**Kick-off memo: crop-spraying drone**

A contract spraying company needs a multi-rotor drone for small and sloping fields that its tractors can't enter. It flies the machines itself, several sorties a day in season, and pays for every repair. A broken blade or arm must be changed beside the field with hand tools. We plan 300 a year, at a middle price.

What it must do:
- Carry 10 litres (10 kg) of spray, and put it all out in one ten-minute flight on one charge.
- Cover a swath of 4 m with the outer nozzles 1.5 m above the crop.
- Weigh no more than 30 kg at take-off.
- Take off from a farm track: no wider than 2.2 m with the rotors turning.
- Travel upright on a pickup bed, in a 700 mm square and under 900 mm high, without loose parts to refit.
- If one rotor stops, come down under control, even with a full tank.
- Survive landings at three times its full weight, spread over its feet.
- Take 20 N sideways at any nozzle tip, since nozzles brush the crop.
- Work in spray mist, rain and dust. Crews wipe it down and don't hose it.

The company already owns chargers and 22.2 V, 16 Ah packs, each 212 x 72 x 70 mm and 2 kg. The drone must run on these, and a change of packs must need no tools.

We are a small drone workshop that works mainly in metal. We have no composites facility, and this volume won't pay for injection moulds. Motors, electronics and spray fittings can be bought.

## Design

**Weight, rotors and packs**

The flight time and the full tank set the weight. I budget 14 kg empty with packs, so 24 kg full. Adding up all the pieces suggests nearer 15.4 kg before cables, so I size the drives for 25.8 kg, or 253 N.

With 54 mm between blade tips, a 2.2 m circle holds four rotors of 880 mm, six of 697 mm or eight of 570 mm. Four have the most disc area, but a quadcopter that loses one can't stay level. Eight have less area than six and need two more drives. With six, I can idle the rotor opposite a dead one. The other four still balance in torque, as their hands alternate, though steering about one tilt axis then also turns the drone, so its heading can't be held.

I don't use the full 2.2 m. The arms will fold down, and a 697 mm rotor would need an arm reaching 581 mm beyond its fold, so taller legs. A bought 596 mm folding propeller puts the motors 650 mm from the centre and makes the machine 1,896 mm across.

Hovering full takes 253 / 6 = 42 N per rotor. Air drawn through a 0.279 m² disc at 7.9 m/s takes 333 W; at a figure of merit of about 0.62 that is 537 W at the shaft. At 4,350 rpm this is 1.18 N m, against the motor's rated 1.2. At 6,000 rpm thrust and torque rise 1.9 times, to 80 N and 2.24 N m, against a peak of 2.5. The full hover has almost no torque reserve, and the figure of merit is a guess, but the load falls as the tank empties. Torque and heat must be measured on a stand; a motor that overheats must give way to a larger one. The motor is a bought 6215 outrunner with direct drive. Its lower ball bearing, 8 x 19 x 6 mm, takes the 80 N.

One pack holds 355 Wh. I expect a flight to average 3,600 W, or 600 Wh in ten minutes, so one is too little. Two in series give 44.4 V and 710 Wh.

**An arm that folds down**

Folded sideways, an arm whose end is 480 mm from a pivot 224 mm off centre reaches a radius of 530 mm, far outside the 700 mm square. Plug-off arms are loose parts, with wet connectors to mate every day. Folding down works if the pivot is high enough: at 536 mm the arm's end stays 56 mm off the ground. That sets the height of the legs.

Thrust must not load the latch. The socket has two tail lugs, which thrust presses onto the fork's floor. The moment is 80 N x 0.426 m = 34 N m. On a 14 mm lever that is 2.4 kN over 96 mm², or 25 MPa. The latch pin carries only the arm's weight, about 500 N at a 3 g landing. A spring drives the pin up a 7 degree wedge, which takes up play and locks by friction. A screwed collar would also remove play, but somebody will forget to tighten it. Two polyurethane washers brake the falling arm.

The tube is 30 x 1 mm 6061-T6. At the socket's mouth it sees 80 N x 0.368 m = 29 N m, or 46 MPa, against about 95 in fatigue and 240 at yield. Carbon would be the usual choice, but we can't work it, and aluminium is strong enough. Fitted 4 mm cross bolts in reamed holes set each motor upright; split clamps remove the play. Fork, socket and motor box are milled from 6061. At 1,800 of each a year, castings would still need most of the same bores machined.

Each blade turns on a post of a 7075 hub. A 33 g blade with its mass about 0.12 m out pulls 1.6 kN at 6,000 rpm, so a plate also holds the posts' upper ends.

**Centre frame and legs**

Two 1.5 mm aluminium plates, 44 mm apart, take the arm moments as push and pull. They are laser-cut, so the many holes need no tooling. Phenolic panels close the sides and carry no load. The packs sit on a deck above, which is also the lid of a 168 x 154 mm hatch. All six power plugs end 78 mm from the centre, within reach through it. Two straps hold the packs, so changing them needs no tools.

The landing frame is welded aluminium, with 16 x 1.5 mm tube in the legs. At 3 g each leg takes 190 N. If the skids slide freely, that bends a top crossbar with 190 N x 107 mm = 20 N m, or 110 MPa at its vent hole, the weakest section. The top rail sees about 50 MPa, from bending and twist together, where it meets the crossbar.

**Tank and spray**

The tank hangs on the centre line, so balance hardly changes as it empties. Blow moulding would need a dear tool for 300 a year; rotation moulding in HDPE needs a simple one. The bowl drains to one outlet and leaves room for the pump under its front. The filler stands behind the plates, between the rear arms.

Three size 01 fan tips pass 1.2 L/min at 3 bar, so 10 litres last 8.3 minutes. The pump is a bought 12 V diaphragm unit: 1.25 ml a turn at 3,000 rpm sweeps 3.75 L/min, and it is rated at 3.5. A boom would have to fold too, so I hang the outer nozzles under the two side motors, 1,316 mm apart. The third hangs just ahead of the front crossbar.

**Leads and hoses**

Each arm's power pair and signal lead run inside the tube and over the pivot, with slack left in the bay. The 16 x 8.4 mm power plug is 18.1 mm across its corners and passes a 19 mm bush. The speed controller sits in the motor box, against a cover that cools it. Every arm gets its own 60 A fuse, still to be drawn. Hovering full draws about 93 A; I estimate 226 A for seconds at full thrust, within the battery plug's 300 A short rating. Hoses run outside, tied under the side arms. A foam gasket, foam in the fork windows and split grommets keep splashes out of the bay, and six floor drains let out what still gets in.

**Assembly and service**

The forks go on the lower plate, which is then clamped to the landing frame. Power board and avionics follow, then the finished arms, the panels and the upper plate. The tank slides in from the front and takes four bolts from below. Pump, deck, nozzles and blades come last. To change an arm, the crew lifts off the packs and deck, pulls two plugs, cuts out the bonded window foam, which must be renewed, and takes out the pivot; a side arm also needs its hose off. Blades come off with hex keys.

**Check against the brief**

- Payload of 10 litres: the drives lift it, with 480 N against 253 N; motor heat stays open. HDPE shrinks by about 3% as it cools, so the mould is cut 3% larger. A tank of just 10.0 litres would still fall short whenever a moulding shrank more, so it holds about 10.3 below its filler, which covers a further 1% in length. That leaves about 15 mm to the legs. The first mouldings are to be measured, and a line stamped on the tank then marks 10 litres.
- Ten minutes on one charge: 600 of 710 Wh by estimate, to be tested. That leaves 15% for ageing and cold; if it falls short, weight must come off. Spraying takes 8.3 minutes.
- Swath: two 110 degree fans reach 5.6 m on paper from 1.5 m. Downwash will change that, so to be tested.
- Take-off mass: met by estimate, about 25.8 of 30 kg; to be weighed.
- Width in flight: met, 1,896 of 2,200 mm.
- Transport: met in size, about 615 x 570 mm in the 700 mm square and 771 mm high of 900. The folded arms and blades must be tied, as only friction holds them; a captive strap has yet to be designed.
- One rotor out: four rotors give 320 N against 253 N. With a full tank each then needs 1.77 N m, above its rated 1.2, so the pilot must land at once. Control without a steady heading must first be simulated; then control and motor heat are to be tested.
- Landing at 3 g: met by calculation, 110 MPa at worst in the crossbars against a yield of 240, and about 50 at the welds, where heat leaves about 100; the welds are to be drop-tested.
- Nozzle knock: 91 MPa in a side stem's stud by calculation, which yields at about 240; the plastic nozzle bodies, the box covers and the centre nozzle's bracket are to be tested.
- Mist, rain and dust: to be tested. The motors are open for cooling, with only bearing shields against spray; if it gets in, they need sealed bearings and coated windings.
- The company's packs: met, with two and no tools.
- Field repair: hand tools suffice; times to be tested. A bent leg means removing the whole welded frame, held by eight bolts, and the pump and tank must come off first.
- Price and shop hours at 300 a year: not costed, which must be done before release. The milled arm fittings are the likely burden.

With fuses in the arms alone, a short in the common battery path would be limited only by the packs. So a slow 200 A main fuse is bolted to the power board, in the plus lead. It carries 226 A, 1.13 times its rating, for far longer than the seconds needed, and an arm's 60 A fuse blows first. If the main fuse blows, all six rotors stop, but such a short would stop them anyway.

Two electrical hazards remain. The leads between the packs and the main fuse are unfused, and the fuse is still to be tested on a dead short of both packs. A fuse must be added in each pack's lead, close to the pack, and every fuse's breaking capacity checked against the packs' short-circuit current. There is no stop button either: the pilot disarms by radio, or pulls a battery plug on the ground, with a hand past turning blades. A separate radio stop that cuts the power on the ground must be added. The flight controller is to be set to stop the rotors itself when the link is lost on the ground; that it never takes a flight for the ground is to be tested. Nor may the rotors start while the crew fills the tank or changes packs. Either battery plug cuts every drive, and each flight uses up the packs along with the spray, so the crew pulls both plugs first and puts them back last, after filling. A label at the filler, not in the model yet, must say so. The controller must then start disarmed, and the pilot arms it once everybody has stepped back.

design.py (build123d, millimetres) builds the pieces and their assembly, and ends with product, the parts list, where each made piece names the folder of its shop programs. Its other words: bodies: what moves as one, the first standing still; joins: how the copies of a body hold; joints: a tree, each at 0 in the pose drawn; stops: copies that meet at the end of a range; loops: pins that close a linkage; springs: their two ends; cables: drawn only; order: each copy with the way it comes from, and how far; show: about six seconds of the product at work; along: threaded on before the wire is fixed; bends: pressed aside as the other moves; yearly: how many are made in a year; spec: the ratings, loads, sizes and flows of such a product; drives: what moves each axis; tools: tool points with their payload; balances: it walks, flies, swims or balances; tolerances: datums, sizes and fits that matter, by piece. Part 1 of 4:

FILE: design.py
"""Six-rotor crop-spraying drone, 10 litres: plate frame, six folding arms, underslung tank, three nozzles."""

from math import asin, cos, degrees, hypot, radians, sin, sqrt, tan

from build123d import *


# ---- Fasteners
PITCH = {3: 0.5, 4: 0.7, 5: 0.8, 8: 1.25}
CLEAR = {3: 3.4, 4: 4.5}
CAP_HEAD = {3: (5.5, 3, 2.5), 4: (7, 4, 3)}  # ISO 4762: across, high, key
BUTTON_HEAD = {3: (5.7, 1.65, 2), 4: (7.6, 2.2, 2.5), 5: (9.5, 2.75, 3)}  # ISO 7380: across, high, key
LOCK_NUT = {3: (5.5, 2.4, 4), 4: (7, 3.2, 5), 5: (8, 4.7, 6.2)}  # ISO 10511: across flats, hexagon, high
CLINCH, CLINCH_DEPTH = {3: (4.2, 6.3, 1.5), 4: (5.4, 7.9, 2)}, 0.9  # self-clinching nuts: shank, across, high
SHOULDER_SCREW = {4: (3, 7, 0.02), 6: (5, 9.5, 0.04)}  # by the shoulder: thread, its length, play in an H7 hole
SHOULDER_HEAD = {4: (7, 3, 2.5), 6: (10, 4.5, 3)}  # across, high, key
WASHER_M4, WAVE_WASHER_M5, THIN_NUT_M8, SET_SCREW_L = (4.3, 9, 0.8), (5.3, 10, 0.5), (13, 4), 4
PIPE_THREAD = (13.16, 1.337, 8)  # G1/4: across, pitch, length
LEAD_IN, EDGE_BREAK, PILOT_PLAY, GLUE_PLAY, PLUG_GRIP = 0.5, 0.3, 0.1, 0.1, 0.04

# ---- Centre frame
ARMS, ARM_Z, ROTOR_R = 6, 544, 650
BAY, PLATE = 44, 1.5
PLATE_FLAT, LOBE_R, LOBE_W, PLATE_CORNER = 178, 213, 54, 4
FLOOR_Z = ARM_Z - BAY / 2
LOWER_Z, UPPER_Z = FLOOR_Z - PLATE, FLOOR_Z + BAY
TOP_Z = UPPER_Z + PLATE
HATCH, HATCH_CORNER, LID_SCREW_Y = (168, 154), 10, 89  # service opening under the deck
GASKET_FROM, GASKET_W, GASKET_T, DRAIN_R = 1, 6, 4, 165
PANEL_R, PANEL_L, PANEL_PLAY = 173.5, 145, 0.15
TAB_W, TAB_PITCH, TAB_RELIEF = 16, 80, 1.1
STANDOFF_FLATS, STANDOFF_R, STANDOFF_THREAD = 8, 148, 12
GROMMET_HOLE, GROMMET_BORE, GROMMET_LIP = 11, 8.5, 1.5
LEAD_HOLE, LEAD_D, PUMP_HOLE, PUMP_BORES = 10, 3, 14, ((-1.5, 5), (3.5, 2.5))  # each hole passes its lead's plug; bores: y, diameter
PUMP_GROMMET, MAST_GROMMET, LAMP_GROMMET = (-142, -40), (-24, 122), (23, 4)

# ---- Arm fold: x from the pivot outward, z from the tube's axis
FOLD_R, PIVOT_Z, FOLD_ANGLE = 224, -8, 90
FORK_W, CHEEK, FORK_BACK, FORK_TOP_END, NOSE_R = 47, 6, -52, -11, 11
FORK_GAP = FORK_W - 2 * CHEEK
FORK_WALL, FORK_WALL_TOP, FORK_CORNER = 6, -3, 6.5
FORK_SCREWS, FORK_THREAD, FORK_LEAD_IN = (-45, -17), 9, 1  # thread
SOCKET_W, SOCKET_H, SOCKET_SQUARE, SOCKET_END = 34, 36, 18, 58
FLOOR_END = -SOCKET_H / 2 - PIVOT_Z  # the folded socket lies against this face
LUG_GAP, LUG_ROOT, LUG_TIP, LEDGE_END, LUG_TOP = 22, 8, -29, -18, -6
WEDGE, RAMP_FOOT, RAMP_LAND, RAMP_R = 7, -18, 1, 30  # the ledge's slope in degrees, and the ramp under it
PIVOT_D, PIVOT_SHOULDER = 6, 45  # ISO 7379 shoulder screw
THRUST_WASHER, WASHER_SEAT = (6.4, 17, 2), (17.3, 1.2)  # squeezed by 0.3 between socket and cheek
LATCH_X, LATCH_Z, LATCH_TRAVEL, LATCH_TAKE_UP, LATCH_SLOT = -25, -4.5, 7, 2.5, 5.4
LATCH_D, LATCH_L, LATCH_RIDGES = 5, 60, 5.08  # ISO 8742 grooved pin; its ridges as driven in
SLOT_Z = LATCH_Z - (LATCH_SLOT - LATCH_D) / 2  # the pin bears on the top of its slot
SLOT_ENDS = (LATCH_X - LATCH_TRAVEL, LATCH_X + LATCH_TAKE_UP)
SHOE_W, SHOE_BACK, SHOE_ROUND_PIN, SHOE_TOE, SHOE_PLAY, GUIDE_DEPTH = 20, -7, 4.5, (12, 4), 0.2, 1.5
GUIDE_Z = -SOCKET_H / 2 - GUIDE_DEPTH
SPRING_Z, SPRING_D, SPRING_WIRE, SPRING_COILS, SPRING_FREE, SPRING_SEAT = -8.5, 7.5, 0.8, 9, 27, (8, 3)
WINDOW_Z, WINDOW_SLOT, WINDOW_SLIT, WINDOW_SQUEEZE = 5, (10.6, 4.6), 1, 1  # where the arm's leads enter the bay
SPRING_FOOT = FORK_BACK + FORK_WALL - SPRING_SEAT[1]
SPRING_FITTED = LATCH_X + SHOE_BACK + SPRING_SEAT[1] - SPRING_FOOT

# ---- Arm tube and its clamps
TUBE_D, TUBE_WALL = 30, 1
TUBE_GRIP, BOX_GRIP, TUBE_SEAT, TUBE_END_PLAY = 45, 34, 30.15, 0.5
WIRE_WAY, BUSH_BORE, BUSH_L, BUSH_FLANGE = 22, 19, 7, (29.5, 1.5)
EAR_Z, EAR_R, EAR_FACE, EAR_NOTCH, EAR_L, CLAMP_SCREW, CLAMP_THREAD = -19.5, 5.5, 4, 8, 14, 7, 4
SLIT, SAW_D, SAW_Z, SLIT_RUN = 1.5, 40, -31, 8
SOCKET_BOLT, CROSS_BOLT_D, CROSS_BOLT_SHOULDER = 29, 4, 35  # fitted bolts, which set each motor upright
LOOM_PITCH, LOOM_SLEEVE, LOOM_SLEEVE_WALL = 3.1, (10.4, 4.2), 0.4
LOOM_Z = (CROSS_BOLT_D + LOOM_SLEEVE[1]) / 2 + LOOM_SLEEVE_WALL

# ---- Motor box: x from the rotor's axis outward
BOX_W, BOX_H, BOX_IN, BOX_OUT, COLLAR_END, BOX_BOLT, BOX_CORNER = 44, 40, -58, 54, -84, -66, 3
BOX_WALL, BOX_ROOF, COVER, ROOM_CORNERS = 2, 2.5, 2, (8.5, 12)
DRAIN_D, DRAINS = 3, (-30, 48)
COVER_SCREW, COVER_THREAD = 3.5, 10  # from the edges
PHASE_X = 28.5
TUBE_FROM = FOLD_R + SOCKET_END - TUBE_GRIP + BUSH_FLANGE[1] + TUBE_END_PLAY
TUBE_TO = ROTOR_R + COLLAR_END + BOX_GRIP - TUBE_END_PLAY
SLEEVED = (TUBE_FROM + 7, TUBE_TO - 7)
ESC, ESC_X, ESC_FEET, ESC_FOOT, ESC_THREAD, ESC_PAD = (66, 30, 18), 11, 52, (6, 3.3), 10, 4

# ---- Motor, 6215 class, a bought unit: z from the top of the box
MOTOR_D, RIM_Z, RIM_TOP, BELL_TOP = 70, 8, 11, 37
FOOT_D, FOOT_H, PILOT_D, PILOT_H, FOOT_CIRCLE = 42, 5, 24, 2, 32
STATOR_D, STATOR_BORE, STATOR_Z, STATOR_H, YOKE_D, SLOTS, TOOTH = 62, 26, 15, 15, 40, 24, 2.6
STATOR_TOP, LEDGE_D, COIL_HEAD = STATOR_Z + STATOR_H, 28, 2.5
POLES, AIR_GAP, RING_BORE, RING_Z, RING_TOP = 28, 0.4, 67.6, 12, 35.8
BELL_UNDER, BELL_HUB_D, BELL_HUB_Z, BELL_NOSE_D = 33.5, 24, 31, 11
BASE_VENT, BELL_VENT, VENTS = (28, 9, 24), (22.5, 12, 18), 6  # radius, width, degrees
BEARING, INNER_RING_D, BASE_BORE, BEARING_SPRING = (8, 19, 6), 11.5, 17, (15.5, 18.8, 0.5)  # 698; its wave washer as fitted
SHAFT_D, SHAFT_HEAD, SHAFT_END, SHAFT_THREAD, SPIGOT_PLAY = 8, (10, 3), -1, 10, 0.02
END_WASHER = (4.3, 11, 1.5)
BEARING_SPACER = (SHAFT_D, 10, STATOR_TOP + PILOT_H - 2 * BEARING[2])

# ---- Propeller: folding blades
PROP_D, POST_X, POST_D = 596, 25, 8
HUB_BASE, HUB_R, HUB_BOSS_R, HUB_SCREW_Y, CLAMP_T = 4, 14, 13.5, 9, 2.5
ROOT_R, ROOT_T, ROOT_HOLE, ROOT_L = 11, 6.5, 8.2, 14
BLADE_SHIM, WAVE_SPRING = (8.2, 18, 0.5), (8.4, 16, 1)  # the spring as fitted
HUB_H = HUB_BASE + 2 * BLADE_SHIM[2] + ROOT_T + WAVE_SPRING[2]
BLADE_L = PROP_D / 2 - POST_X
BLADE_FOLD = 180 - degrees(asin((ROOT_R + HUB_BOSS_R) / POST_X))
BLADE_ROWS = [  # from the post, leading edge, trailing edge, pitch, thickness, edge, camber
    (ROOT_L, ROOT_R, -ROOT_R, 0, ROOT_T, ROOT_T, 0),
    (24, 11.5, -13, 4, 5.8, 4.4, 0.1),
    (38, 15, -23, 12, 4.8, 1.8, 0.8),
    (58, 17, -32, 18, 4.2, 1.1, 1.6),
    (80, 16.5, -30.5, 16.5, 4, 1, 1.8),
    (115, 15, -27, 12.5, 3.6, 1, 1.6),
    (160, 12.5, -22, 9, 3, 1, 1.3),
    (205, 10, -16.5, 7, 2.4, 1, 1),
    (245, 8, -11.5, 5.5, 1.9, 1, 0.7),
    (264, 6.5, -9, 5, 1.6, 1, 0.5),
    (BLADE_L, 3, -6, 4.5, 1.3, 1, 0.2),
]
AEROFOIL = [(0, 0), (0.06, 0.55), (0.16, 0.87), (0.32, 1), (0.55, 0.8), (0.8, 0.4), (1, 0)]  # share of the chord, of the thickness
BLADE_ANGLES = (93, -22, 26, 99, -13, 30)
BLADE_LAGS = ((0, 0), (-2, 3), (-4, 5), (6, -5), (5, -5), (11, -12))
HANDS = (-1, 1, -1, 1, -1, 1)  # 1: anticlockwise from above

# ---- Landing frame
SKID_X, SKID_D, SKID_L, SLEEVE_D, SLEEVE_L, GEAR_WALL = 203, 18, 494, 36, 490, 1.5
SLEEVE_HOLE, SLEEVE_SLIT, WELD_VENT = 17.5, 1, 4
SKID_Z = SLEEVE_D / 2
LEG_D, LEG_Y, LEG_LEAN, LEG_BEND = 16, 125, 4.5, 40
TOP_BAR_Y, CLAMP_X = 77, 96  # two tubes tie the rails together and carry the frame
CLAMP, CLAMP_BOLTS, CLAMP_GAP = (33, 12, 10.5), 24, 0.3
DECK_POST = (CLAMP_X, TOP_BAR_Y - CLAMP_BOLTS / 2)  # a standoff stands on the inner bolt of each clamp
RAIL_Z = LOWER_Z - CLAMP[2]
LEG_H = (RAIL_Z - SKID_Z) / cos(radians(LEG_LEAN))
LEG_FOOT = 4
BAR_D, BAR_Z, BAR_SHORT = 12, 243, 4.8  # a crossbar ends so far short of the leg's axis
BAR_FLAT = 4.5  # from the front one's axis down to the seats of the brackets
REAR_BAR_Z, BAR_VENT, BAR_VENT_X = 320, 3, 60  # behind the tank
LEG_TIE_Z, LEG_TIE_REACH = 291, 20  # holds the pump's lead
PLUG_HEAD, PLUG_L, PLUG_RIB = 4, 14, 0.4

# ---- Tank
TANK_TOP, TANK_BELT, TANK_EDGE, TANK_WALL = 494, 415, 16, 3
TANK_ROWS = [(TANK_BELT, 155, 148, 70), (394, 151, 144, 69), (371, 137, 131, 66), (345, 110, 104, 58), (319, 73, 68, 44), (294, 28, 26, 22)]  # z, half width, half depth, corner
HANGER_AT, RECESS_ANGLE, RECESS_W, RECESS_RIM = (110, 101), 55, 26, 5  # a groove up each corner
EAR_T, EAR_HOLE, RECESS_EDGE = 22, 12, 4  # the lug over it
SPOUT_Y, SPOUT_W, SPOUT_Z, SPOUT_TOP, SPOUT_EDGE, SPOUT_BLEND = 228, 120, 424, 473, 10, 4  # filler
NECK = dict(d=80, pitch=3, high=24, bore=64, flange=84, spigot=74)  # M80 x 3
OUTLET = dict(d=28, pitch=2, high=16, bore=18, flange=36, spigot=24)  # M28 x 2
NECK_FLANGE, NECK_D, OUTLET_D, OUTLET_Z = 2.5, NECK["d"], OUTLET["d"], TANK_ROWS[-1][0] - OUTLET["high"]
NECK_SEAT, OUTLET_SEAT = Pos(0, SPOUT_Y, SPOUT_TOP), Pos(0, 0, TANK_ROWS[-1][0]) * Rot(180, 0, 0)
HANGER_D, HANGER_FLANGE, HANGER_PIN, TANK_WASHER, CUSHION_T, CUSHION_SET = 12, (18, 2), 9, (4.3, 16, 1.5), 4, 3
CAP_D, CAP_H, CAP_WALL, SEAL_T, SEAL_SET, STRAINER_SEAT = 90, 22, 3, 2, 1.6, (69, 2)
NUT_Z, NUT_FLOOR, TAP_COLLAR = OUTLET_Z - SEAL_SET, 2.5, 2.5

# ---- Tap, filter and meter, behind the pump: x along the flow from the tap's elbow
ELBOW_Z, OUTFLOW_ANGLE = 236, 195
TAP_D, TAP_BORE, TAP_BLOCK, TAP_PLUG_Z, TAP_PLUG_D, TAP_LEVER, TAP_END = 22, 8, (26, 24, 26), 22, 14, (30, 8, 4), 14
FILTER_L, FILTER_D, BOWL, BOWL_TOP, BOWL_WALL, BOWL_THREAD, ELEMENT_D = 38, 20, (24, 26), -12, 1.5, (21, 1, 5), 9
METER_D, METER_ROOM, METER_L = 24, 16, 32

# ---- Pump: x along its shaft from the motor's flange, z away from its feet
PUMP_X, PUMP_LEAN, PUMP_D, PUMP_L, PUMP_FEET, FEET_SPAN, FEET_Z, FEET_T = -70, 60, 42, 80, (13, 70), 60, -24, 5
HEAD_L, HEAD_W, HEAD_Z, LID_TOP = 52, 50, (-19, 16), 27
THROW, CRANK_X, CRANK_BEARING, PISTON, DIAPHRAGM = 1, -15, (8, 16, 5), (6, 24, 22), 1.5
CHAMBER_D, CROWN_D, BUTTON_SPAN = 24, 14, 18  # ovals of 626 mm2 on average: 1.25 ml a turn, 3.75 L/min at 3000 rpm
BUTTON, BUTTON_STUD = (10, 2), (4, 7, 1)  # of the diaphragm; the piston's stud in it: neck, head, its height
VALVE_X, VALVE_Y, VALVE_ROOM, PORT_BORE, PUMP_PORT_Z = -38, 10, 12, 6, -37
LID_THREAD, HEAD_BOLT, HEAD_BOLT_SEAT, MOTOR_THREAD, VALVE_STEM, VALVE_WEB = 7, (17, -8), -44, 7, 2, 2
BRACKET_W, BRACKET_T, BRACKET_BEND, BRACKET_KNEE, BRACKET_HOLE, BRACKET_RISE = 20, 4, 4, 14, 10, 78
BRACKET_TOE, BRACKET_SEAT, NOZZLE_REACH = 9, 20.5, 20

# ---- Nozzles: z from the top of the body
NOZZLE_R, STEM_D, SIDE_STEM, CENTRE_STEM = 658, 22, 27, 15
STUD_L, STUD_GRIP, STUD_RELIEF, STEM_SCREWS, STEM_THREAD, ORIFICE = 20, 13, (6.2, 2.5), 13, 9, 0.65
BODY_D, PORT_Z, PORT_D, PORT_L, DRIP_Z, DRIP_D, DRIP_L, BODY_L = 20, -18, 15, 30, -56, 26, 45, 88
NOZZLE_CAP, FITTING_L, HOSE_D, SUCTION_D = (30, -74, -98), 16, 8, 12
PUSH_IN_WALL, PUSH_IN_DEPTH = 2.5, 14  # the sockets of pump and meter
TIES, TIE_W, TIE_T, HOSE_Z = (296, 468), 4, 1, -21

# ---- Packs
PACK, PACK_Y, PACK_EDGE = (212, 72, 70), 62, 6
DECK_GAP, DECK_TAB, PAD_T, SPACER_D = 3, 9, 5, 8
DIVIDER = (PACK[0] - 2 * PACK_EDGE, 2 * PACK_Y - PACK[1], 45)
DECK_Z = TOP_Z + DECK_GAP
PACK_Z = DECK_Z + PLATE + PAD_T
STACK_Y = PACK_Y + PACK[1] / 2
STRAP_X, STRAP_W, STRAP_T, STRAP_SLOT, STRAP_EYE = 61, 22, 1.5, 3.2, 14
SOCKET_AT, SOCKET_BODY, SOCKET_SCREWS, SOCKET_FLANGE, PLUG_H = (141, 24), (13, 22), 30, 3, 46
BALANCE_AT = [(150, -62, 574), (152, 58, 574)]

# ---- Avionics
BOARD_GAP, POWER_BOARD, POWER_FLAT, STACK_HOLES = 4, 2, 62, (24, 20)
TERMINAL_AT, TERMINAL, RING_LUG, LUG_BARREL = (44, 27.5), (10, 8, 7.5), (5.3, 11, 1.2), (8, 8, 22)  # across, high, thread; barrel: across, from, to
TERMINAL_PITCH, TERMINAL_PINS, TERMINAL_PIN_HOLE = 2.54, 4, 1.5  # pins in a row
FUSE_PITCH, FUSE_TAB, FUSE_BODY = 30, (11, 1), (17, 12, 9)  # main fuse: between its holes; tabs: width, thickness
POWER_SOCKET, POWER_PLUG, POWER_PINS, POWER_PIN_HOLE = (16, 16, 8.4), 16, (15.4, 7.2), 2.7  # XT60; pins: behind the mouth, apart
POWER_TOP = FLOOR_Z + BOARD_GAP + POWER_BOARD
TRAY, TRAY_POST, DAMPER_T, CONTROLLER = (58, 62, 2.5), 16, 3, (40, 58, 15)
CONTROLLER_Z = POWER_TOP + TRAY_POST + TRAY[2] + DAMPER_T
SIGNAL_PLUG, SIGNAL_DEPTH, SIGNAL_KEY, SIGNAL_Z = (9, 6, 4), 5, 1, CONTROLLER_Z + 6
PORTS = {  # of the flight controller: the way each faces, and its place along that side
    "arm 1": (0, 0), "arm 2": (90, -13), "arm 3": (90, 13), "arm 4": (180, 0), "arm 5": (270, -14), "arm 6": (270, 14),
    "avionics": (270, -5), "lamp": (270, 5), "pump": (180, 11), "meter": (180, 21), "receiver": (90, -4.5), "antenna": (90, 4.5),
}
AVIONICS_PLUG, PUMP_PLUG, PLUG_PITCH = (0, -62.5), (-48, -27.5), 5  # on the distribution board
PUMP_DRIVER, PUMP_DRIVER_AT, INLINE_PLUG = (44, 24, 12), (-92, -32), (10, 36)
RECEIVER, RECEIVER_Y = (44, 28, 13), 100
AERIAL_D, AERIAL_GROMMET, AERIAL_TIE_Z, AERIAL_TIP = 1.2, (36, 134), 440, 60  # the receiver's two aerials, outside the metal frame on the rear legs
AERIAL_REACH = (LEG_D + AERIAL_D) / 2
LAMP = (27, 8, 27)
MAST_Y, MAST_D, MAST_L, MAST_FOOT, MAST_BOSS, MAST_SEAT, ANTENNA = 125, 5, 175, (30, 3), (11, 34), 18, (48, 14)
MAST_CIRCLE, MAST_ANGLES = 22, (45, 135, 270)  # uneven, so that the foot fits one way only
MAST_FLAT, ANTENNA_BOSS, ANTENNA_SEAT = (7, 8, 0.5), 10, 12  # a flat's middle from the rod's end, its length and depth


def grid(x, y):
    """Four points, one in each quarter."""
    return [(sx * x, sy * y) for sx in (1, -1) for sy in (1, -1)]


def polar(r, angle):
    return r * cos(radians(angle)), r * sin(radians(angle))


def leg_x(height):
    return SKID_X - (height - SKID_Z) * tan(radians(LEG_LEAN))


def ledge_z(x):
    """The wedge on the socket's lugs, which the latch pin touches at LATCH_X."""
    return LATCH_Z - LATCH_D / 2 / cos(radians(WEDGE)) + (x - LATCH_X) * tan(radians(WEDGE))


RAIL_X = leg_x(RAIL_Z)
ARM_ANGLES = [k * 360 / ARMS for k in range(ARMS)]
SIDE_ANGLES = [a + 180 / ARMS for a in ARM_ANGLES]
HANGERS = grid(*HANGER_AT)
STANDOFFS = [*HANGERS, (0, STANDOFF_R), (0, -STANDOFF_R), *grid(*DECK_POST)]
LID_SCREWS = [(0, s * LID_SCREW_Y) for s in (1, -1)]
DECK_HOLES = [*grid(*DECK_POST), *LID_SCREWS]
FORK_HOLES = [(x, s * (FORK_W - CHEEK) / 2) for x in FORK_SCREWS for s in (1, -1)]
COVER_HOLES = [(x, s * (BOX_W / 2 - COVER_SCREW)) for x in (BOX_IN + COVER_SCREW, BOX_OUT - COVER_SCREW) for s in (1, -1)]
ESC_HOLES = [(ESC_X + s * ESC_FEET / 2, 0) for s in (1, -1)]
FOOT_HOLES = grid(*polar(FOOT_CIRCLE / 2, 45))
OUTER_BOLTS = grid(CLAMP_X, TOP_BAR_Y + CLAMP_BOLTS / 2)
STEM_HOLES = [(0, s * STEM_SCREWS / 2) for s in (1, -1)]
MAST_HOLES = [polar(MAST_CIRCLE / 2, a) for a in MAST_ANGLES]
MAST_NUTS = [(x, MAST_Y + y) for x, y in MAST_HOLES]
AERIAL_HOLES = [(s * AERIAL_GROMMET[0], AERIAL_GROMMET[1]) for s in (1, -1)]
TERMINALS = [(TERMINAL_AT[0] + FUSE_PITCH, -TERMINAL_AT[1]), TERMINAL_AT, (TERMINAL_AT[0], -TERMINAL_AT[1])]  # plus, minus, and plus behind the main fuse
SOCKET_PLACES = [(SOCKET_AT[0], s * SOCKET_AT[1]) for s in (-1, 1)]
SOCKET_HOLES = [(x, y + s * SOCKET_SCREWS / 2) for x, y in SOCKET_PLACES for s in (1, -1)]
UP = (Align.CENTER, Align.CENTER, Align.MIN)
DOWN = (Align.CENTER, Align.CENTER, Align.MAX)


# ---- Features that many pieces share
class TappedHole(BasePartObject):
    """A blind thread, drilled three pitches deeper."""

    def __init__(self, size, depth):
        core, drilled = (size - PITCH[size]) / 2, depth + 3 * PITCH[size]
        side = [(0, 0), (size / 2, 0), (size / 2, depth), (core, depth), (core, drilled), (0, drilled + core / tan(radians(59)))]
        super().__init__(Solid.revolve(Face(Wire.make_polygon([(r, 0, -z) for r, z in side])), 360, Axis.Z), mode=Mode.SUBTRACT)


def half_section(points, plane=Plane.XZ):
    """The outline (radius, height) of a round piece."""
    with BuildSketch(plane) as s:
        Polygon(*points, align=None)
    return s.sketch


def belt(r, other_r, distance):
    """Two circles, the second at that distance along x, and the tangents round them."""
    angle = 90 - degrees(asin((r - other_r) / distance))
    (ax, ay), (bx, by) = polar(r, angle), polar(other_r, angle)
    with BuildSketch() as s:
        with BuildLine():
            ThreePointArc((ax, ay), (-r, 0), (ax, -ay))
            Line((ax, -ay), (distance + bx, -by))
            ThreePointArc((distance + bx, -by), (distance + other_r, 0), (distance + bx, by))
            Line((distance + bx, by), (ax, ay))
        make_face()
    return s.sketch


def side_view(y=0.0):
    """A sketch plane with x to the right and z up; it faces -y."""
    return Plane.XZ.offset(-y)


# ---- Standard parts
def make_cap_screw(size, length):
    across, high, key = CAP_HEAD[size]
    with BuildPart() as p:
        Cylinder(across / 2, high, align=UP)
        Cylinder(size / 2, length, align=DOWN)
        with BuildSketch(Plane.XY.offset(high)):
            RegularPolygon(key / 2, 6, major_radius=False)
        extrude(amount=-0.55 * high, mode=Mode.SUBTRACT)
    return p.part


def make_button_screw(size, length):
    across, high, key = BUTTON_HEAD[size]
    with BuildPart() as p:
        with BuildSketch(Plane.XZ):
            with BuildLine():
                Polyline((0.62 * key, high), (0, high), (0, -length), (size / 2, -length), (size / 2, 0), (across / 2, 0), (across / 2, 0.15 * high))
                RadiusArc((across / 2, 0.15 * high), (0.62 * key, high), -0.6 * across)
            make_face()
        revolve(axis=Axis.Z)
        with BuildSketch(Plane.XY.offset(high)):
            RegularPolygon(key / 2, 6, major_radius=False)
        extrude(amount=-0.6 * high, mode=Mode.SUBTRACT)
    return p.part


def make_lock_nut(size):
    flats, hexagon, high = LOCK_NUT[size]
    with BuildPart() as p:
        with BuildSketch():
            RegularPolygon(flats / 2, 6, major_radius=False)
        extrude(amount=hexagon)
        Cylinder(0.46 * flats, high, align=UP)
        Hole(size / 2)
    return p.part


def make_shoulder_screw(d, shoulder):
    (size, thread_l, play), (across, high, key) = SHOULDER_SCREW[d], SHOULDER_HEAD[d]
    head, r, tip = across / 2, (d - play) / 2, -shoulder - thread_l
    with BuildPart() as p:
        revolve(half_section([(0, high), (head - LEAD_IN, high), (head, high - LEAD_IN), (head, 0), (r, 0), (r, 0.1 - shoulder), (r - 0.1, -shoulder), (size / 2, -shoulder), (size / 2, tip), (0, tip)]), Axis.Z)
        with BuildSketch(Plane.XY.offset(high)):
            RegularPolygon(key / 2, 6, major_radius=False)
        extrude(amount=-0.55 * high, mode=Mode.SUBTRACT)
    return p.part


def make_set_screw():
    with BuildPart() as p:
        Cylinder(3 / 2, SET_SCREW_L, align=DOWN)
        chamfer(p.edges().sort_by(Axis.Z)[0], 0.35)
        with BuildSketch():
            RegularPolygon(0.75, 6, major_radius=False)
        extrude(amount=-1.5, mode=Mode.SUBTRACT)
    return p.part


def make_thin_nut():
    with BuildPart() as p:
        with BuildSketch():
            RegularPolygon(THIN_NUT_M8[0] / 2, 6, major_radius=False)
        extrude(amount=THIN_NUT_M8[1])
        Hole(8 / 2)
    return p.part


def make_clinch_nut(size):
    shank, across, high = CLINCH[size]
    with BuildPart() as p:
        Cylinder(across / 2, high, align=UP)
        Cylinder(shank / 2, CLINCH_DEPTH, align=DOWN)
        Hole(size / 2)
    return p.part


def make_ring(bore, outside, thick):
    """A washer, a spacer or a ring of a bearing."""
    with BuildPart() as p:
        with BuildSketch():
            Circle(outside / 2)
            Circle(bore / 2, mode=Mode.SUBTRACT)
        extrude(amount=thick)
    return p.part


def make_grommet(hole, wall, bores):
    """For a wall that stands on z = 0. bores: y and diameter of each."""
    groove, lip = hole / 2, hole / 2 + GROMMET_LIP
    with BuildPart() as p:
        revolve(half_section([(0, -GROMMET_LIP), (lip - 1, -GROMMET_LIP), (lip, 0), (groove, 0), (groove, wall), (lip, wall), (lip - 1, wall + GROMMET_LIP), (0, wall + GROMMET_LIP)]), Axis.Z)
        for y, bore in bores:
            with Locations((0, y)):
                Hole(bore / 2)
    return p.part


def plate_sketch():
    """What both plates share: the outline, and the holes for forks, panels and standoffs."""
    with BuildSketch() as s:
        RegularPolygon(PLATE_FLAT, ARMS, major_radius=False)
        with PolarLocations(LOBE_R / 2, ARMS):
            Rectangle(LOBE_R, LOBE_W)
        fillet(s.vertices(), PLATE_CORNER)
        with PolarLocations(FOLD_R, ARMS), Locations(*FORK_HOLES):
            Circle(CLEAR[3] / 2, mode=Mode.SUBTRACT)
        with PolarLocations(PANEL_R + PLATE / 2, ARMS, SIDE_ANGLES[0]), GridLocations(0, TAB_PITCH, 1, 2):
            SlotCenterToCenter(TAB_W, PLATE + 2 * PANEL_PLAY, rotation=90, mode=Mode.SUBTRACT)
        with Locations(*STANDOFFS):
            Circle(CLEAR[4] / 2, mode=Mode.SUBTRACT)
    return s.sketch


def make_lower_plate():
    with BuildPart() as p:
        extrude(plate_sketch(), PLATE)
        with Locations(*grid(*STACK_HOLES)):
            Hole(CLINCH[3][0] / 2)
        with Locations(*OUTER_BOLTS):
            Hole(CLINCH[4][0] / 2)
        with Locations(PUMP_GROMMET):
            Hole(PUMP_HOLE / 2)
        with Locations(*AERIAL_HOLES):
            Hole(LEAD_HOLE / 2)
        with PolarLocations(DRAIN_R, ARMS, SIDE_ANGLES[0]):
            Hole(DRAIN_D / 2)
    return p.part


def hatch_sketch(grow=0.0):
    with BuildSketch() as s:
        RectangleRounded(HATCH[0] + 2 * grow, HATCH[1] + 2 * grow, HATCH_CORNER + grow)
    return s.sketch


def make_upper_plate():
    with BuildPart() as p:
        extrude(plate_sketch(), PLATE)
        with BuildSketch():
            add(hatch_sketch())
            with Locations(*SOCKET_PLACES):
                RectangleRounded(SOCKET_BODY[0] + 0.4, SOCKET_BODY[1] + 0.4, 2.2)
        extrude(amount=PLATE, mode=Mode.SUBTRACT)
        with Locations(*SOCKET_HOLES):
            Hole(CLEAR[3] / 2)
        with Locations(*MAST_NUTS):
            Hole(CLINCH[3][0] / 2)
        with Locations(*LID_SCREWS):
            Hole(CLINCH[4][0] / 2)
        with Locations(MAST_GROMMET):
            Hole(LEAD_HOLE / 2)
    return p.part


def make_hatch_gasket():
    """The deck is the hatch's lid; its spacers set the squeeze, a quarter."""
    with BuildPart() as p:
        with BuildSketch():
            add(hatch_sketch(GASKET_FROM + GASKET_W))
            add(hatch_sketch(GASKET_FROM), mode=Mode.SUBTRACT)
        extrude(amount=GASKET_T)
    return p.part


def make_window_seal():
    """Fills a fork above its back wall. It is slit to go over the arm's leads, and closes as the cheeks squeeze it."""
    with BuildPart() as p:
        with BuildSketch():
            with Locations((0, FORK_WALL_TOP)):
                Rectangle(FORK_GAP + 2 * WINDOW_SQUEEZE, BAY / 2 - FORK_WALL_TOP + WINDOW_SQUEEZE, align=(Align.CENTER, Align.MIN))
            with Locations((0, WINDOW_Z)):
                SlotOverall(*WINDOW_SLOT, mode=Mode.SUBTRACT)
                Rectangle(WINDOW_SLIT, BAY, align=(Align.CENTER, Align.MAX), mode=Mode.SUBTRACT)
        extrude(amount=FORK_WALL)
    return p.part


def panel_sketch():
    high = BAY - 2 * PANEL_PLAY
    with BuildSketch() as s:
        Rectangle(PANEL_L, high)
        with GridLocations(TAB_PITCH, 0, 2, 1):
            Rectangle(TAB_W, BAY + 2 * PLATE - 2 * PANEL_PLAY)
            with GridLocations(TAB_W + 2 * TAB_RELIEF, high, 2, 2):
                Circle(TAB_RELIEF, mode=Mode.SUBTRACT)
    return s.sketch


def make_side_panel():
    with BuildPart() as p:
        extrude(panel_sketch(), PLATE)
    return p.part


def make_front_panel():
    with BuildPart() as p:
        extrude(panel_sketch(), PLATE)
        with Locations(LAMP_GROMMET):
            Hole(LEAD_HOLE / 2)
    return p.part


def make_standoff():
    with BuildPart() as p:
        with BuildSketch():
            RegularPolygon(STANDOFF_FLATS / 2, 6, major_radius=False)
        extrude(amount=BAY)
        with Locations(Pos(0, 0, BAY), Rot(180, 0, 0)):
            TappedHole(4, STANDOFF_THREAD)
    return p.part


# ---- Arm fold
def fork_side():
    """A cheek as seen from the side."""
    def tangent(x, z, way):
        angle = Vector(1, 0).get_signed_angle(Vector(x, z - PIVOT_Z), Vector(0, 0, 1)) + way * (90 - degrees(asin(NOSE_R / hypot(x, z - PIVOT_Z))))
        return Vector(0, PIVOT_Z) + Vector(*polar(NOSE_R, angle))

    top, bottom = tangent(FORK_TOP_END, BAY / 2, -1), tangent(FLOOR_END, -BAY / 2, 1)
    with BuildSketch(side_view()) as s:
        with BuildLine():
            Polyline(top, (FORK_TOP_END, BAY / 2), (FORK_BACK, BAY / 2), (FORK_BACK, -BAY / 2), (FLOOR_END, -BAY / 2), bottom)
            ThreePointArc(bottom, (NOSE_R, PIVOT_Z), top)
        make_face()
    return s.sketch


def make_root_fork():
    with BuildPart() as p:
        extrude(fork_side(), FORK_W / 2, both=True)
        with BuildSketch(Plane.XY.offset(-SOCKET_H / 2)):
            with Locations((FORK_BACK + FORK_WALL, 0)):
                RectangleRounded(2 * BAY, FORK_GAP, FORK_CORNER, align=(Align.MIN, Align.CENTER))
        extrude(amount=BAY, mode=Mode.SUBTRACT)
        with Locations((FORK_BACK, 0, FORK_WALL_TOP)):
            Box(BAY, FORK_GAP, BAY, align=(Align.CENTER, Align.CENTER, Align.MIN), mode=Mode.SUBTRACT)
        with Locations((FLOOR_END, 0, 0)):
            Box(BAY, FORK_GAP, BAY, align=(Align.MIN, Align.CENTER, Align.CENTER), mode=Mode.SUBTRACT)
        with BuildSketch(Plane.XY.offset(GUIDE_Z)):
            with Locations((FORK_BACK + FORK_WALL, 0)):
                RectangleRounded(2 * BAY, SHOE_W + SHOE_PLAY, FORK_CORNER, align=(Align.MIN, Align.CENTER))
        extrude(amount=GUIDE_DEPTH, mode=Mode.SUBTRACT)
        with BuildSketch():
            with Locations((NOSE_R - FORK_LEAD_IN, 0)):
                Trapezoid(FORK_GAP + 4 * FORK_LEAD_IN, 2 * FORK_LEAD_IN, 45, rotation=90, align=(Align.CENTER, Align.MAX))
        extrude(amount=BAY, both=True, mode=Mode.SUBTRACT)
        with BuildSketch(side_view()):
            with Locations((sum(SLOT_ENDS) / 2, SLOT_Z)):
                SlotCenterToCenter(LATCH_TRAVEL + LATCH_TAKE_UP, LATCH_SLOT)
        extrude(amount=FORK_W, both=True, mode=Mode.SUBTRACT)
        with Locations(Pos(0, FORK_W / 2, PIVOT_Z) * Rot(-90, 0, 0)):
            CounterSinkHole(PIVOT_D / 2, PIVOT_D / 2 + LEAD_IN, counter_sink_angle=90)
        with Locations(Plane.YZ.offset(FORK_BACK + FORK_WALL)), Locations((0, SPRING_Z)):
            Cylinder(SPRING_SEAT[0] / 2, SPRING_SEAT[1], align=DOWN, mode=Mode.SUBTRACT)
        with Locations(Pos(0, 0, BAY / 2), Pos(0, 0, -BAY / 2) * Rot(180, 0, 0)), Locations(*FORK_HOLES):
            TappedHole(3, FORK_THREAD)
    return p.part


def clamp_section(x):
    """A tube clamp as seen from its mouth: a ring with two flats, drawn down into an ear."""
    with BuildSketch(Plane.YZ.offset(x)) as s:
        add(belt(SOCKET_H / 2, EAR_R, -EAR_Z), rotation=-90)
        Rectangle(SOCKET_W, 2 * SOCKET_H, mode=Mode.INTERSECT)
    return s.sketch


def clamp_cuts(grip):
    """What is cut from a tube clamp whose mouth lies at x = 0 and faces +x: seat, wire way, slit and the screw's hole."""
    seat = TUBE_SEAT / 2
    with BuildPart() as p:
        revolve(half_section([(0, 0), (0, seat + LEAD_IN), (-LEAD_IN, seat), (-grip, seat), (-grip, WIRE_WAY / 2), (-grip - 6, WIRE_WAY / 2), (-grip - 6, 0)], Plane.XY), Axis.X)
        with BuildSketch(side_view()):
            with Locations((0, SAW_Z)):
                SlotCenterToCenter(2 * SLIT_RUN, SAW_D)
        extrude(amount=SLIT / 2, both=True)
        with BuildSketch(side_view(EAR_FACE)):
            with Locations((-CLAMP_SCREW, EAR_Z - EAR_R)):
                SlotCenterToCenter(2 * EAR_R, EAR_NOTCH, rotation=90)
        extrude(amount=-SOCKET_W)
        with Locations(Pos(-CLAMP_SCREW, 0, EAR_Z) * Rot(-90, 0, 0)):
            Cylinder(CLEAR[CLAMP_THREAD] / 2, SOCKET_W / 2, align=UP)
            Cylinder(CLAMP_THREAD / 2, SOCKET_W / 2, align=DOWN)
    return p.part


def socket_side():
    """The socket as seen from the side: a lug, and the clamp's ear. The lug's ramp pushes the latch back as the arm rises; then the spring drives it up the wedge until all play is gone."""
    top, ear, tip = SOCKET_H / 2, SOCKET_END - EAR_L, (LUG_TIP, ledge_z(LUG_TIP) - RAMP_LAND)
    with BuildSketch(side_view()) as s:
        with BuildLine():
            Polyline((RAMP_FOOT, -top), (ear - FORK_CORNER, -top), (ear, EAR_Z - EAR_R), (SOCKET_END, EAR_Z - EAR_R), (SOCKET_END, top), (LUG_TOP, top), (LEDGE_END, ledge_z(LEDGE_END)), (LUG_TIP, ledge_z(LUG_TIP)), tip)
            RadiusArc(tip, (RAMP_FOOT, -top), -RAMP_R)
        make_face()
        fillet(s.vertices().filter_by(lambda v: abs(v.X - LEDGE_END) < 0.1 and v.Y > 1 - top or abs(v.X - ear + FORK_CORNER) < 0.1), FORK_CORNER)
    return s.sketch


def make_arm_socket():
    with BuildPart() as p:
        with BuildSketch(Plane.YZ.offset(LUG_TIP)):
            Rectangle(SOCKET_W, SOCKET_H)
        extrude(amount=SOCKET_SQUARE - LUG_TIP)
        extrude(clamp_section(SOCKET_SQUARE), SOCKET_END - SOCKET_SQUARE)
        extrude(socket_side(), SOCKET_W, both=True, mode=Mode.INTERSECT)
        with Locations((LUG_ROOT, 0, 0)):
            Box(2 * SOCKET_H, LUG_GAP, 2 * SOCKET_H, align=(Align.MAX, Align.CENTER, Align.CENTER), mode=Mode.SUBTRACT)
        with Locations((SOCKET_END, 0, 0)):
            add(clamp_cuts(TUBE_GRIP), mode=Mode.SUBTRACT)
        with Locations(*[Pos(0, s * SOCKET_W / 2, PIVOT_Z) * Rot(-s * 90, 0, 0) for s in (1, -1)]):
            CounterBoreHole(PIVOT_D / 2, WASHER_SEAT[0] / 2, WASHER_SEAT[1], depth=SOCKET_W / 2)
        with Locations(side_view()), Locations((SOCKET_BOLT, 0)):
            Hole(CROSS_BOLT_D / 2)
    return p.part


def shoe_side():
    sole = GUIDE_Z + SHOE_PLAY - LATCH_Z
    with BuildSketch(side_view()) as s:
        Polygon((SHOE_BACK, sole), (SHOE_TOE[0], sole), (SHOE_TOE[0], sole + SHOE_TOE[1]), (SHOE_ROUND_PIN, SHOE_ROUND_PIN), (SHOE_BACK, SHOE_ROUND_PIN), align=None)
    return s.sketch


def make_latch_shoe():
    """Carries the latch pin, whose axis is y. Its long sole runs in the fork's floor, keeps the pin square and takes the ramp's push."""
    with BuildPart() as p:
        extrude(shoe_side(), SHOE_W / 2, both=True)
        with Locations(Plane.YZ.offset(SHOE_BACK)), Locations((0, SPRING_Z - LATCH_Z)):
            Cylinder(SPRING_SEAT[0] / 2, SPRING_SEAT[1], align=UP, mode=Mode.SUBTRACT)
        with Locations(Pos(0, SHOE_W / 2, 0) * Rot(-90, 0, 0)):
            CounterSinkHole(LATCH_D / 2, LATCH_D / 2 + EDGE_BREAK, counter_sink_angle=90)
    return p.part


def make_latch_pin():
    """Three grooves in its middle third raise ridges, which bite into a drilled hole."""
    with BuildPart() as p:
        Cylinder(LATCH_D / 2, LATCH_L, align=UP)
        chamfer(p.edges().filter_by(GeomType.CIRCLE), LEAD_IN)
        with Locations((0, 0, LATCH_L / 2)):
            Cylinder(LATCH_RIDGES / 2, SHOE_W - 1)
            with PolarLocations(LATCH_RIDGES / 2, 3):
                Box(0.5, 0.5, SHOE_W - 1, rotation=(0, 0, 45), mode=Mode.SUBTRACT)
    return p.part


def make_latch_spring():
    with BuildPart() as p:
        Cylinder(SPRING_D / 2, SPRING_FITTED, align=UP)
        Hole(SPRING_D / 2 - SPRING_WIRE)
    return p.part


# ---- Arm
TUBE_HOLES = (FOLD_R + SOCKET_BOLT - TUBE_FROM, ROTOR_R + BOX_BOLT - TUBE_FROM)


def make_arm_tube():
    with BuildPart() as p:
        with BuildSketch(Plane.YZ):
            Circle(TUBE_D / 2)
            Circle(TUBE_D / 2 - TUBE_WALL, mode=Mode.SUBTRACT)
        extrude(amount=TUBE_TO - TUBE_FROM)
        with Locations(side_view()), Locations(*[(x, 0) for x in TUBE_HOLES]):
            Hole(CROSS_BOLT_D / 2)
    return p.part


def make_loom_sleeve():
    """Braid round the arm's three leads, where they lie on the cross bolts."""
    wide, high = LOOM_SLEEVE
    with BuildPart() as p:
        with BuildSketch(Plane.YZ):
            SlotOverall(wide + 2 * LOOM_SLEEVE_WALL, high + 2 * LOOM_SLEEVE_WALL)
            SlotOverall(wide, high, mode=Mode.SUBTRACT)
        extrude(amount=SLEEVED[1] - SLEEVED[0])
    return p.part


BUSH_OUTSIDE = [(WIRE_WAY / 2 - PILOT_PLAY - LEAD_IN, -BUSH_L), (WIRE_WAY / 2 - PILOT_PLAY, LEAD_IN - BUSH_L), (WIRE_WAY / 2 - PILOT_PLAY, 0), (BUSH_FLANGE[0] / 2, 0), (BUSH_FLANGE[0] / 2, BUSH_FLANGE[1])]
BUSH_INSIDE = [(BUSH_BORE / 2 + LEAD_IN, -BUSH_L), (BUSH_BORE / 2, 1 - BUSH_L), (BUSH_BORE / 2, BUSH_FLANGE[1])]


def make_cable_bush():
    """Lines the socket's wire way; the tube's end traps its flange."""
    with BuildPart() as p:
        revolve(half_section([*BUSH_OUTSIDE, *BUSH_INSIDE[::-1]]), Axis.Z)
    return p.part


def box_plan():
    with BuildSketch() as s:
        with Locations(((BOX_IN + BOX_OUT) / 2, 0)):
            Rectangle(BOX_OUT - BOX_IN, BOX_W)
        fillet(s.vertices().group_by(Axis.X)[-1], BOX_CORNER)
    return s.sketch


def make_motor_box():
    bottom, room_from = COVER - BOX_H / 2, COLLAR_END + BOX_GRIP + BOX_WALL
    with BuildPart() as p:
        with BuildSketch(Plane.XY.offset(bottom)):
            add(box_plan())
        extrude(amount=BOX_H - COVER)
        extrude(clamp_section(COLLAR_END), BOX_IN - COLLAR_END)
        with BuildSketch(Plane.XY.offset(bottom)) as room:
            with Locations((room_from, 0)):
                Rectangle(BOX_OUT - BOX_WALL - room_from, BOX_W - 2 * BOX_WALL, align=(Align.MIN, Align.CENTER))
            fillet(room.vertices().group_by(Axis.X)[0], ROOM_CORNERS[0])
            fillet(room.vertices().group_by(Axis.X)[-1], ROOM_CORNERS[1])
        extrude(amount=BOX_H - COVER - BOX_ROOF, mode=Mode.SUBTRACT)
        with Locations(Pos(COLLAR_END, 0, 0) * Rot(0, 0, 180)):
            add(clamp_cuts(BOX_GRIP), mode=Mode.SUBTRACT)
        with Locations(side_view()), Locations((BOX_BOLT, 0)):
            Hole(CROSS_BOLT_D / 2)
        with Locations((0, 0, BOX_H / 2)):
            Hole((PILOT_D + PILOT_PLAY) / 2, BOX_ROOF)
            with Locations(*FOOT_HOLES):
                Hole(CLEAR[3] / 2, BOX_ROOF)
            with Locations((PHASE_X, 0)):
                Hole(GROMMET_HOLE / 2, BOX_ROOF)
        with Locations(Pos(0, 0, bottom) * Rot(180, 0, 0)), Locations(*COVER_HOLES):
            TappedHole(3, COVER_THREAD)
    return p.part


def make_box_cover():
    """Cools the speed controller and drains the box. On the side arms, its two middle holes take a nozzle's stem."""
    with BuildPart() as p:
        extrude(box_plan(), COVER)
        with Locations(*COVER_HOLES, *ESC_HOLES):
            Hole(CLEAR[3] / 2)
        with Locations((NOZZLE_R - ROTOR_R, 0)), Locations(*STEM_HOLES):
            Hole(CLEAR[3] / 2)
        with Locations(*[(x, 0) for x in DRAINS]):
            Hole(DRAIN_D / 2)
    return p.part


def make_thermal_pad():
    with BuildPart() as p:
        with BuildSketch():
            RectangleRounded(*ESC[:2], 3)
            with Locations((NOZZLE_R - ROTOR_R - ESC_X, 0)), Locations(*STEM_HOLES):
                Circle(BUTTON_HEAD[3][0] / 2 + 0.5, mode=Mode.SUBTRACT)
            with GridLocations(ESC_FEET, 0, 2, 1):
                Circle(ESC_FOOT[0] / 2 + 0.5, mode=Mode.SUBTRACT)
        extrude(amount=ESC_PAD)
    return p.part


def make_speed_controller():
    """Its two feet set the squeeze of the thermal pad."""
    with BuildPart() as p:
        with BuildSketch():
            RectangleRounded(*ESC[:2], 3)
        extrude(amount=ESC[2])
        with Locations((-6, 0, ESC[2])), GridLocations(0, 4, 1, 6):
            Box(36, 2, 3, align=DOWN, mode=Mode.SUBTRACT)
        with Locations(Pos(0, 0, -ESC_FOOT[1]) * Rot(180, 0, 0)), GridLocations(ESC_FEET, 0, 2, 1):
            Cylinder(ESC_FOOT[0] / 2, ESC_FOOT[1], align=DOWN)
            TappedHole(3, ESC_THREAD)
    return p.part


# ---- Motor, bought complete and balanced
def vents(radius, width, span):
    with BuildSketch() as s:
        with PolarLocations(0, VENTS):
            SlotArc(Edge.make_circle(radius, start_angle=-span / 2, end_angle=span / 2), width)
    return s.sketch


BASE_LOWER = [(PILOT_D / 2 - LEAD_IN, -PILOT_H), (PILOT_D / 2, LEAD_IN - PILOT_H), (PILOT_D / 2, 0), (FOOT_D / 2, 0), (FOOT_D / 2, FOOT_H), (MOTOR_D / 2, RIM_Z)]
BASE_UPPER = [
    (STATOR_BORE / 2, STATOR_TOP), (STATOR_BORE / 2, STATOR_Z), (LEDGE_D / 2, STATOR_Z), (LEDGE_D / 2, RIM_Z), (FOOT_D / 2, RIM_Z),
    (RING_BORE / 2, RIM_TOP - 1), (RING_BORE / 2, RIM_TOP), (MOTOR_D / 2 - LEAD_IN, RIM_TOP), (MOTOR_D / 2, RIM_TOP - LEAD_IN),
]
BEARING_ZS = (-PILOT_H, STATOR_TOP - BEARING[2])


def make_motor_base():
    """The lower bearing takes the thrust; the upper one floats on a wave washer."""
    seat, lower, upper = BEARING[1] / 2, BEARING_ZS[0] + BEARING[2], BEARING_ZS[1] - BEARING_SPRING[2]
    with BuildPart() as p:
        revolve(half_section([*BASE_LOWER, *BASE_UPPER[::-1], (seat, STATOR_TOP), (seat, upper), (BASE_BORE / 2, upper), (BASE_BORE / 2, lower), (seat, lower), (seat, -PILOT_H)]), Axis.Z)
        extrude(vents(*BASE_VENT), RIM_TOP, mode=Mode.SUBTRACT)
        with Locations(*FOOT_HOLES):
            Cylinder(3 / 2, RIM_TOP, align=UP, mode=Mode.SUBTRACT)
    return p.part


def stator_sketch():
    with BuildSketch(Plane.XY.offset(STATOR_Z)) as s:
        Circle(STATOR_D / 2)
        Circle(STATOR_D / 2 - 1.2, mode=Mode.SUBTRACT)
        with PolarLocations(STATOR_D / 2, SLOTS, 180 / SLOTS):
            Rectangle(4, 1.8, mode=Mode.SUBTRACT)
        with PolarLocations((STATOR_D + YOKE_D) / 4 - 0.5, SLOTS):
            Rectangle((STATOR_D - YOKE_D) / 2, TOOTH)
        Circle(YOKE_D / 2)
        Circle(STATOR_BORE / 2, mode=Mode.SUBTRACT)
    return s.sketch


def make_stator_core():
    with BuildPart() as p:
        extrude(stator_sketch(), STATOR_H)
    return p.part


def make_stator_winding():
    """A coil on each tooth, joined underneath by the phase leads."""
    with BuildPart() as p:
        with BuildSketch(Plane.XY.offset(STATOR_Z - COIL_HEAD)):
            Circle(STATOR_D / 2 - 1.5)
            Circle(YOKE_D / 2 + 0.4, mode=Mode.SUBTRACT)
        extrude(amount=STATOR_H + 2 * COIL_HEAD)
        with Locations((0, 0, STATOR_Z)), PolarLocations((STATOR_D + YOKE_D) / 4, SLOTS):
            Box(STATOR_D / 4, TOOTH, STATOR_H, align=UP, mode=Mode.SUBTRACT)
        with Locations((0, 0, STATOR_Z - 1)), PolarLocations((STATOR_D + YOKE_D) / 4, SLOTS, 180 / SLOTS):
            Box(STATOR_D / 4, 0.8, 2 * STATOR_H, align=UP, mode=Mode.SUBTRACT)
    return p.part


def make_magnet_ring():
    """The magnets in their spacing comb."""
    with BuildPart() as p:
        with BuildSketch(Plane.XY.offset(STATOR_Z)):
            Circle(RING_BORE / 2)
            Circle(STATOR_D / 2 + AIR_GAP, mode=Mode.SUBTRACT)
        extrude(amount=BELL_UNDER - STATOR_Z)
        with Locations((0, 0, STATOR_Z)), PolarLocations(RING_BORE / 2 - 1, POLES):
            Box(4, 1.2, STATOR_H, align=UP, mode=Mode.SUBTRACT)
    return p.part


def make_flux_ring():
    with BuildPart() as p:
        revolve(half_section([(RING_BORE / 2, RING_Z), (MOTOR_D / 2, RING_Z), (MOTOR_D / 2, RING_TOP), (RING_BORE / 2, RING_TOP)]), Axis.Z)
    return p.part


BELL_LOWER = [(BELL_NOSE_D / 2, STATOR_TOP), (BELL_NOSE_D / 2, BELL_HUB_Z), (BELL_HUB_D / 2, BELL_HUB_Z), (BELL_HUB_D / 2, BELL_UNDER), (RING_BORE / 2, BELL_UNDER), (RING_BORE / 2, RING_TOP), (MOTOR_D / 2, RING_TOP)]

BELL_UPPER = [(MOTOR_D / 2 - 0.6, BELL_TOP), (MOTOR_D / 2, BELL_TOP - 0.6)]


def make_motor_bell():
    with BuildPart() as p:
        revolve(half_section([(0, STATOR_TOP), *BELL_LOWER, *BELL_UPPER[::-1], (0, BELL_TOP)]), Axis.Z)
        Hole(SHAFT_D / 2, 2 * BELL_TOP)
        extrude(vents(*BELL_VENT), BELL_TOP, mode=Mode.SUBTRACT)
        with GridLocations(0, 2 * HUB_SCREW_Y, 1, 2):
            Hole(3 / 2, 2 * BELL_TOP)
    return p.part


def make_motor_shaft():
    """Its head draws the bell down and centres the propeller."""
    head, top = (SHAFT_HEAD[0] - SPIGOT_PLAY) / 2, BELL_TOP + SHAFT_HEAD[1]
    with BuildPart() as p:
        revolve(half_section([(0, SHAFT_END), (SHAFT_D / 2 - LEAD_IN, SHAFT_END), (SHAFT_D / 2, SHAFT_END + LEAD_IN), (SHAFT_D / 2, BELL_TOP), (head, BELL_TOP), (head, top - LEAD_IN), (head - LEAD_IN, top), (0, top)]), Axis.Z)
        with Locations(Pos(0, 0, SHAFT_END) * Rot(180, 0, 0)):
            TappedHole(4, SHAFT_THREAD)
    return p.part


# ---- Propeller
def hub_plan():
    with BuildSketch() as s:
        with PolarLocations(0, 2):
            add(belt(HUB_R, ROOT_R, POST_X))
    return s.sketch


def make_propeller_hub():
    with BuildPart() as p:
        extrude(hub_plan(), HUB_BASE)
        Cylinder(HUB_BOSS_R, HUB_H, align=UP)
        with GridLocations(2 * POST_X, 0, 2, 1):
            Cylinder(POST_D / 2, HUB_H, align=UP)
            Hole(4 / 2)
        Hole(SHAFT_HEAD[0] / 2)
        with GridLocations(0, 2 * HUB_SCREW_Y, 1, 2):
            Hole(CLEAR[3] / 2)
    return p.part


def make_propeller_clamp():
    with BuildPart() as p:
        extrude(hub_plan(), CLAMP_T)
        with GridLocations(2 * POST_X, 0, 2, 1):
            Hole(CLEAR[4] / 2)
        with GridLocations(0, 2 * HUB_SCREW_Y, 1, 2):
            Hole(CLEAR[3] / 2)
    return p.part


def blade_line(row, face):
    """Points across the blade from its leading edge: on the back (face 1), the mean line (0) or the underside (-1)."""
    _, lead, trail, pitch, thick, edge, camber = row
    points = []
    for u, share in AEROFOIL:
        y = lead + u * (trail - lead)
        points.append((y, y * tan(radians(pitch)) + camber * 4 * u * (1 - u) + face * (edge + (thick - edge) * share) / 2))
    return points


def blade_section(row):
    back, under, shares = blade_line(row, 1), blade_line(row, -1), [u for u, _ in AEROFOIL]
    with BuildSketch(Plane.YZ.offset(row[0])) as s:
        with BuildLine():
            add([Edge.make_spline([Vector(p) for p in face], parameters=shares) for face in (back, under)])
            Line(back[0], under[0])
            Line(back[-1], under[-1])
        make_face()
    return s.sketch


def make_blade_ccw():
    """Bought in weighed pairs. Its root is thickened round the eye, which pulls 1.6 kN at 6000 rpm."""
    with BuildPart() as p:
        loft([blade_section(row) for row in BLADE_ROWS])
        with BuildSketch():
            Circle(ROOT_R)
            Rectangle(ROOT_L, 2 * ROOT_R, align=(Align.MIN, Align.CENTER))
            Circle(ROOT_HOLE / 2, mode=Mode.SUBTRACT)
        extrude(amount=ROOT_T / 2, both=True)
    return p.part


def make_blade_cw():
    with BuildPart() as p:
        add(make_blade_ccw())
        mirror(about=Plane.XZ, mode=Mode.REPLACE)
    return p.part


# ---- Landing frame
def make_side_frame():
    """Two legs and a top rail in one bent tube, notched to the skid, whose axis is y."""
    with BuildPart() as p:
        with BuildLine(Plane.YZ) as path:
            FilletPolyline((-LEG_Y, LEG_FOOT), (-LEG_Y, LEG_H), (LEG_Y, LEG_H), (LEG_Y, LEG_FOOT), radius=LEG_BEND)
        with BuildSketch(Plane(origin=(0, -LEG_Y, LEG_FOOT))):
            Circle(LEG_D / 2)
            Circle(LEG_D / 2 - GEAR_WALL, mode=Mode.SUBTRACT)
        sweep(path=path.line)
        Cylinder(SKID_D / 2, SKID_L, rotation=(90, 0, 0), mode=Mode.SUBTRACT)
    return p.part


def make_skid():
    with BuildPart() as p:
        with BuildSketch(side_view()):
            Circle(SKID_D / 2)
            Circle(SKID_D / 2 - GEAR_WALL, mode=Mode.SUBTRACT)
        extrude(amount=SKID_L / 2, both=True)
        with GridLocations(0, 2 * LEG_Y, 1, 2):
            Cylinder(WELD_VENT / 2, SKID_D, align=UP, mode=Mode.SUBTRACT)
    return p.part


BRACKET_XS = [PUMP_X + x for x in PUMP_FEET]


def bar_half(height):
    return round(leg_x(height) - BAR_SHORT, 1)


def crossbar(height, d):
    """A bar along x, notched to the legs at that height."""
    with BuildPart() as p:
        with BuildSketch(Plane.YZ):
            Circle(d / 2)
        extrude(amount=bar_half(height), both=True)
        with Locations(*[Pos(s * leg_x(height), 0, 0) * Rot(0, -s * LEG_LEAN, 0) for s in (1, -1)]):
            Cylinder(LEG_D / 2, 3 * d, mode=Mode.SUBTRACT)
    return p.part


def tube_hollow():
    """The bore of a cross tube, and the vent for its welds."""
    with BuildPart() as p:
        Cylinder(LEG_D / 2 - GEAR_WALL, 2 * SKID_X, rotation=(0, 90, 0))
        with Locations((BAR_VENT_X, 0)):
            Cylinder(BAR_VENT / 2, LEG_D, align=DOWN)
    return p.part


def make_front_crossbar():
    """Solid, with a flat and a thread for each of the pump's brackets."""
    with BuildPart() as p:
        add(crossbar(BAR_Z, BAR_D))
        with Locations(*[(x, 0, -BAR_FLAT) for x in BRACKET_XS]):
            Box(BRACKET_SEAT, BAR_D, BAR_D, align=DOWN, mode=Mode.SUBTRACT)
            Hole(4 / 2)
    return p.part


def make_rear_crossbar():
    with BuildPart() as p:
        add(crossbar(REAR_BAR_Z, LEG_D))
        add(tube_hollow(), mode=Mode.SUBTRACT)
    return p.part


def make_top_crossbar():
    """Notched to the rails, just before their bends."""
    with BuildPart() as p:
        Cylinder(LEG_D / 2, 2 * bar_half(RAIL_Z), rotation=(0, 90, 0))
        with GridLocations(2 * RAIL_X, 0, 2, 1):
            Cylinder(LEG_D / 2, 3 * LEG_D, rotation=(90, 0, 0), mode=Mode.SUBTRACT)
        add(tube_hollow(), mode=Mode.SUBTRACT)
    return p.part


def make_skid_sleeve():
    """Slit along its top, so that it opens round the welded skid."""
    with BuildPart() as p:
        with BuildSketch(side_view()):
            Circle(SLEEVE_D / 2)
            Circle(SKID_D / 2, mode=Mode.SUBTRACT)
            Rectangle(SLEEVE_SLIT, SLEEVE_D, align=(Align.CENTER, Align.MIN), mode=Mode.SUBTRACT)
        extrude(amount=SLEEVE_L / 2, both=True)
        with GridLocations(0, 2 * LEG_Y, 1, 2):
            Cylinder(SLEEVE_HOLE / 2, SLEEVE_D, align=UP, mode=Mode.SUBTRACT)
    return p.part


def make_skid_plug():
    bore = SKID_D / 2 - GEAR_WALL
    with BuildPart() as p:
        Cylinder(SKID_D / 2, PLUG_HEAD, align=UP)
        fillet(p.edges().sort_by(Axis.Z)[-1], 3)
        Cylinder(bore - PLUG_RIB, PLUG_L, align=DOWN)
        with Locations(*[(0, 0, -k * PLUG_L / 4) for k in (1, 2, 3)]):
            Cone(bore - PLUG_RIB, bore + PLUG_RIB, PLUG_L / 5, align=DOWN)
        Cylinder(SKID_D / 4, PLUG_L, align=DOWN, mode=Mode.SUBTRACT)
    return p.part


def make_leg_clamp():
    """Half of a clamp round a tube that runs along y."""
    with BuildPart() as p:
        with BuildSketch(side_view()):
            with Locations((0, CLAMP_GAP)):
                Rectangle(CLAMP[0], CLAMP[2] - CLAMP_GAP, align=(Align.CENTER, Align.MIN))
            Circle(LEG_D / 2, mode=Mode.SUBTRACT)
        extrude(amount=CLAMP[1] / 2, both=True)
        with GridLocations(CLAMP_BOLTS, 0, 2, 1):
            Hole(CLEAR[4] / 2)
    return p.part
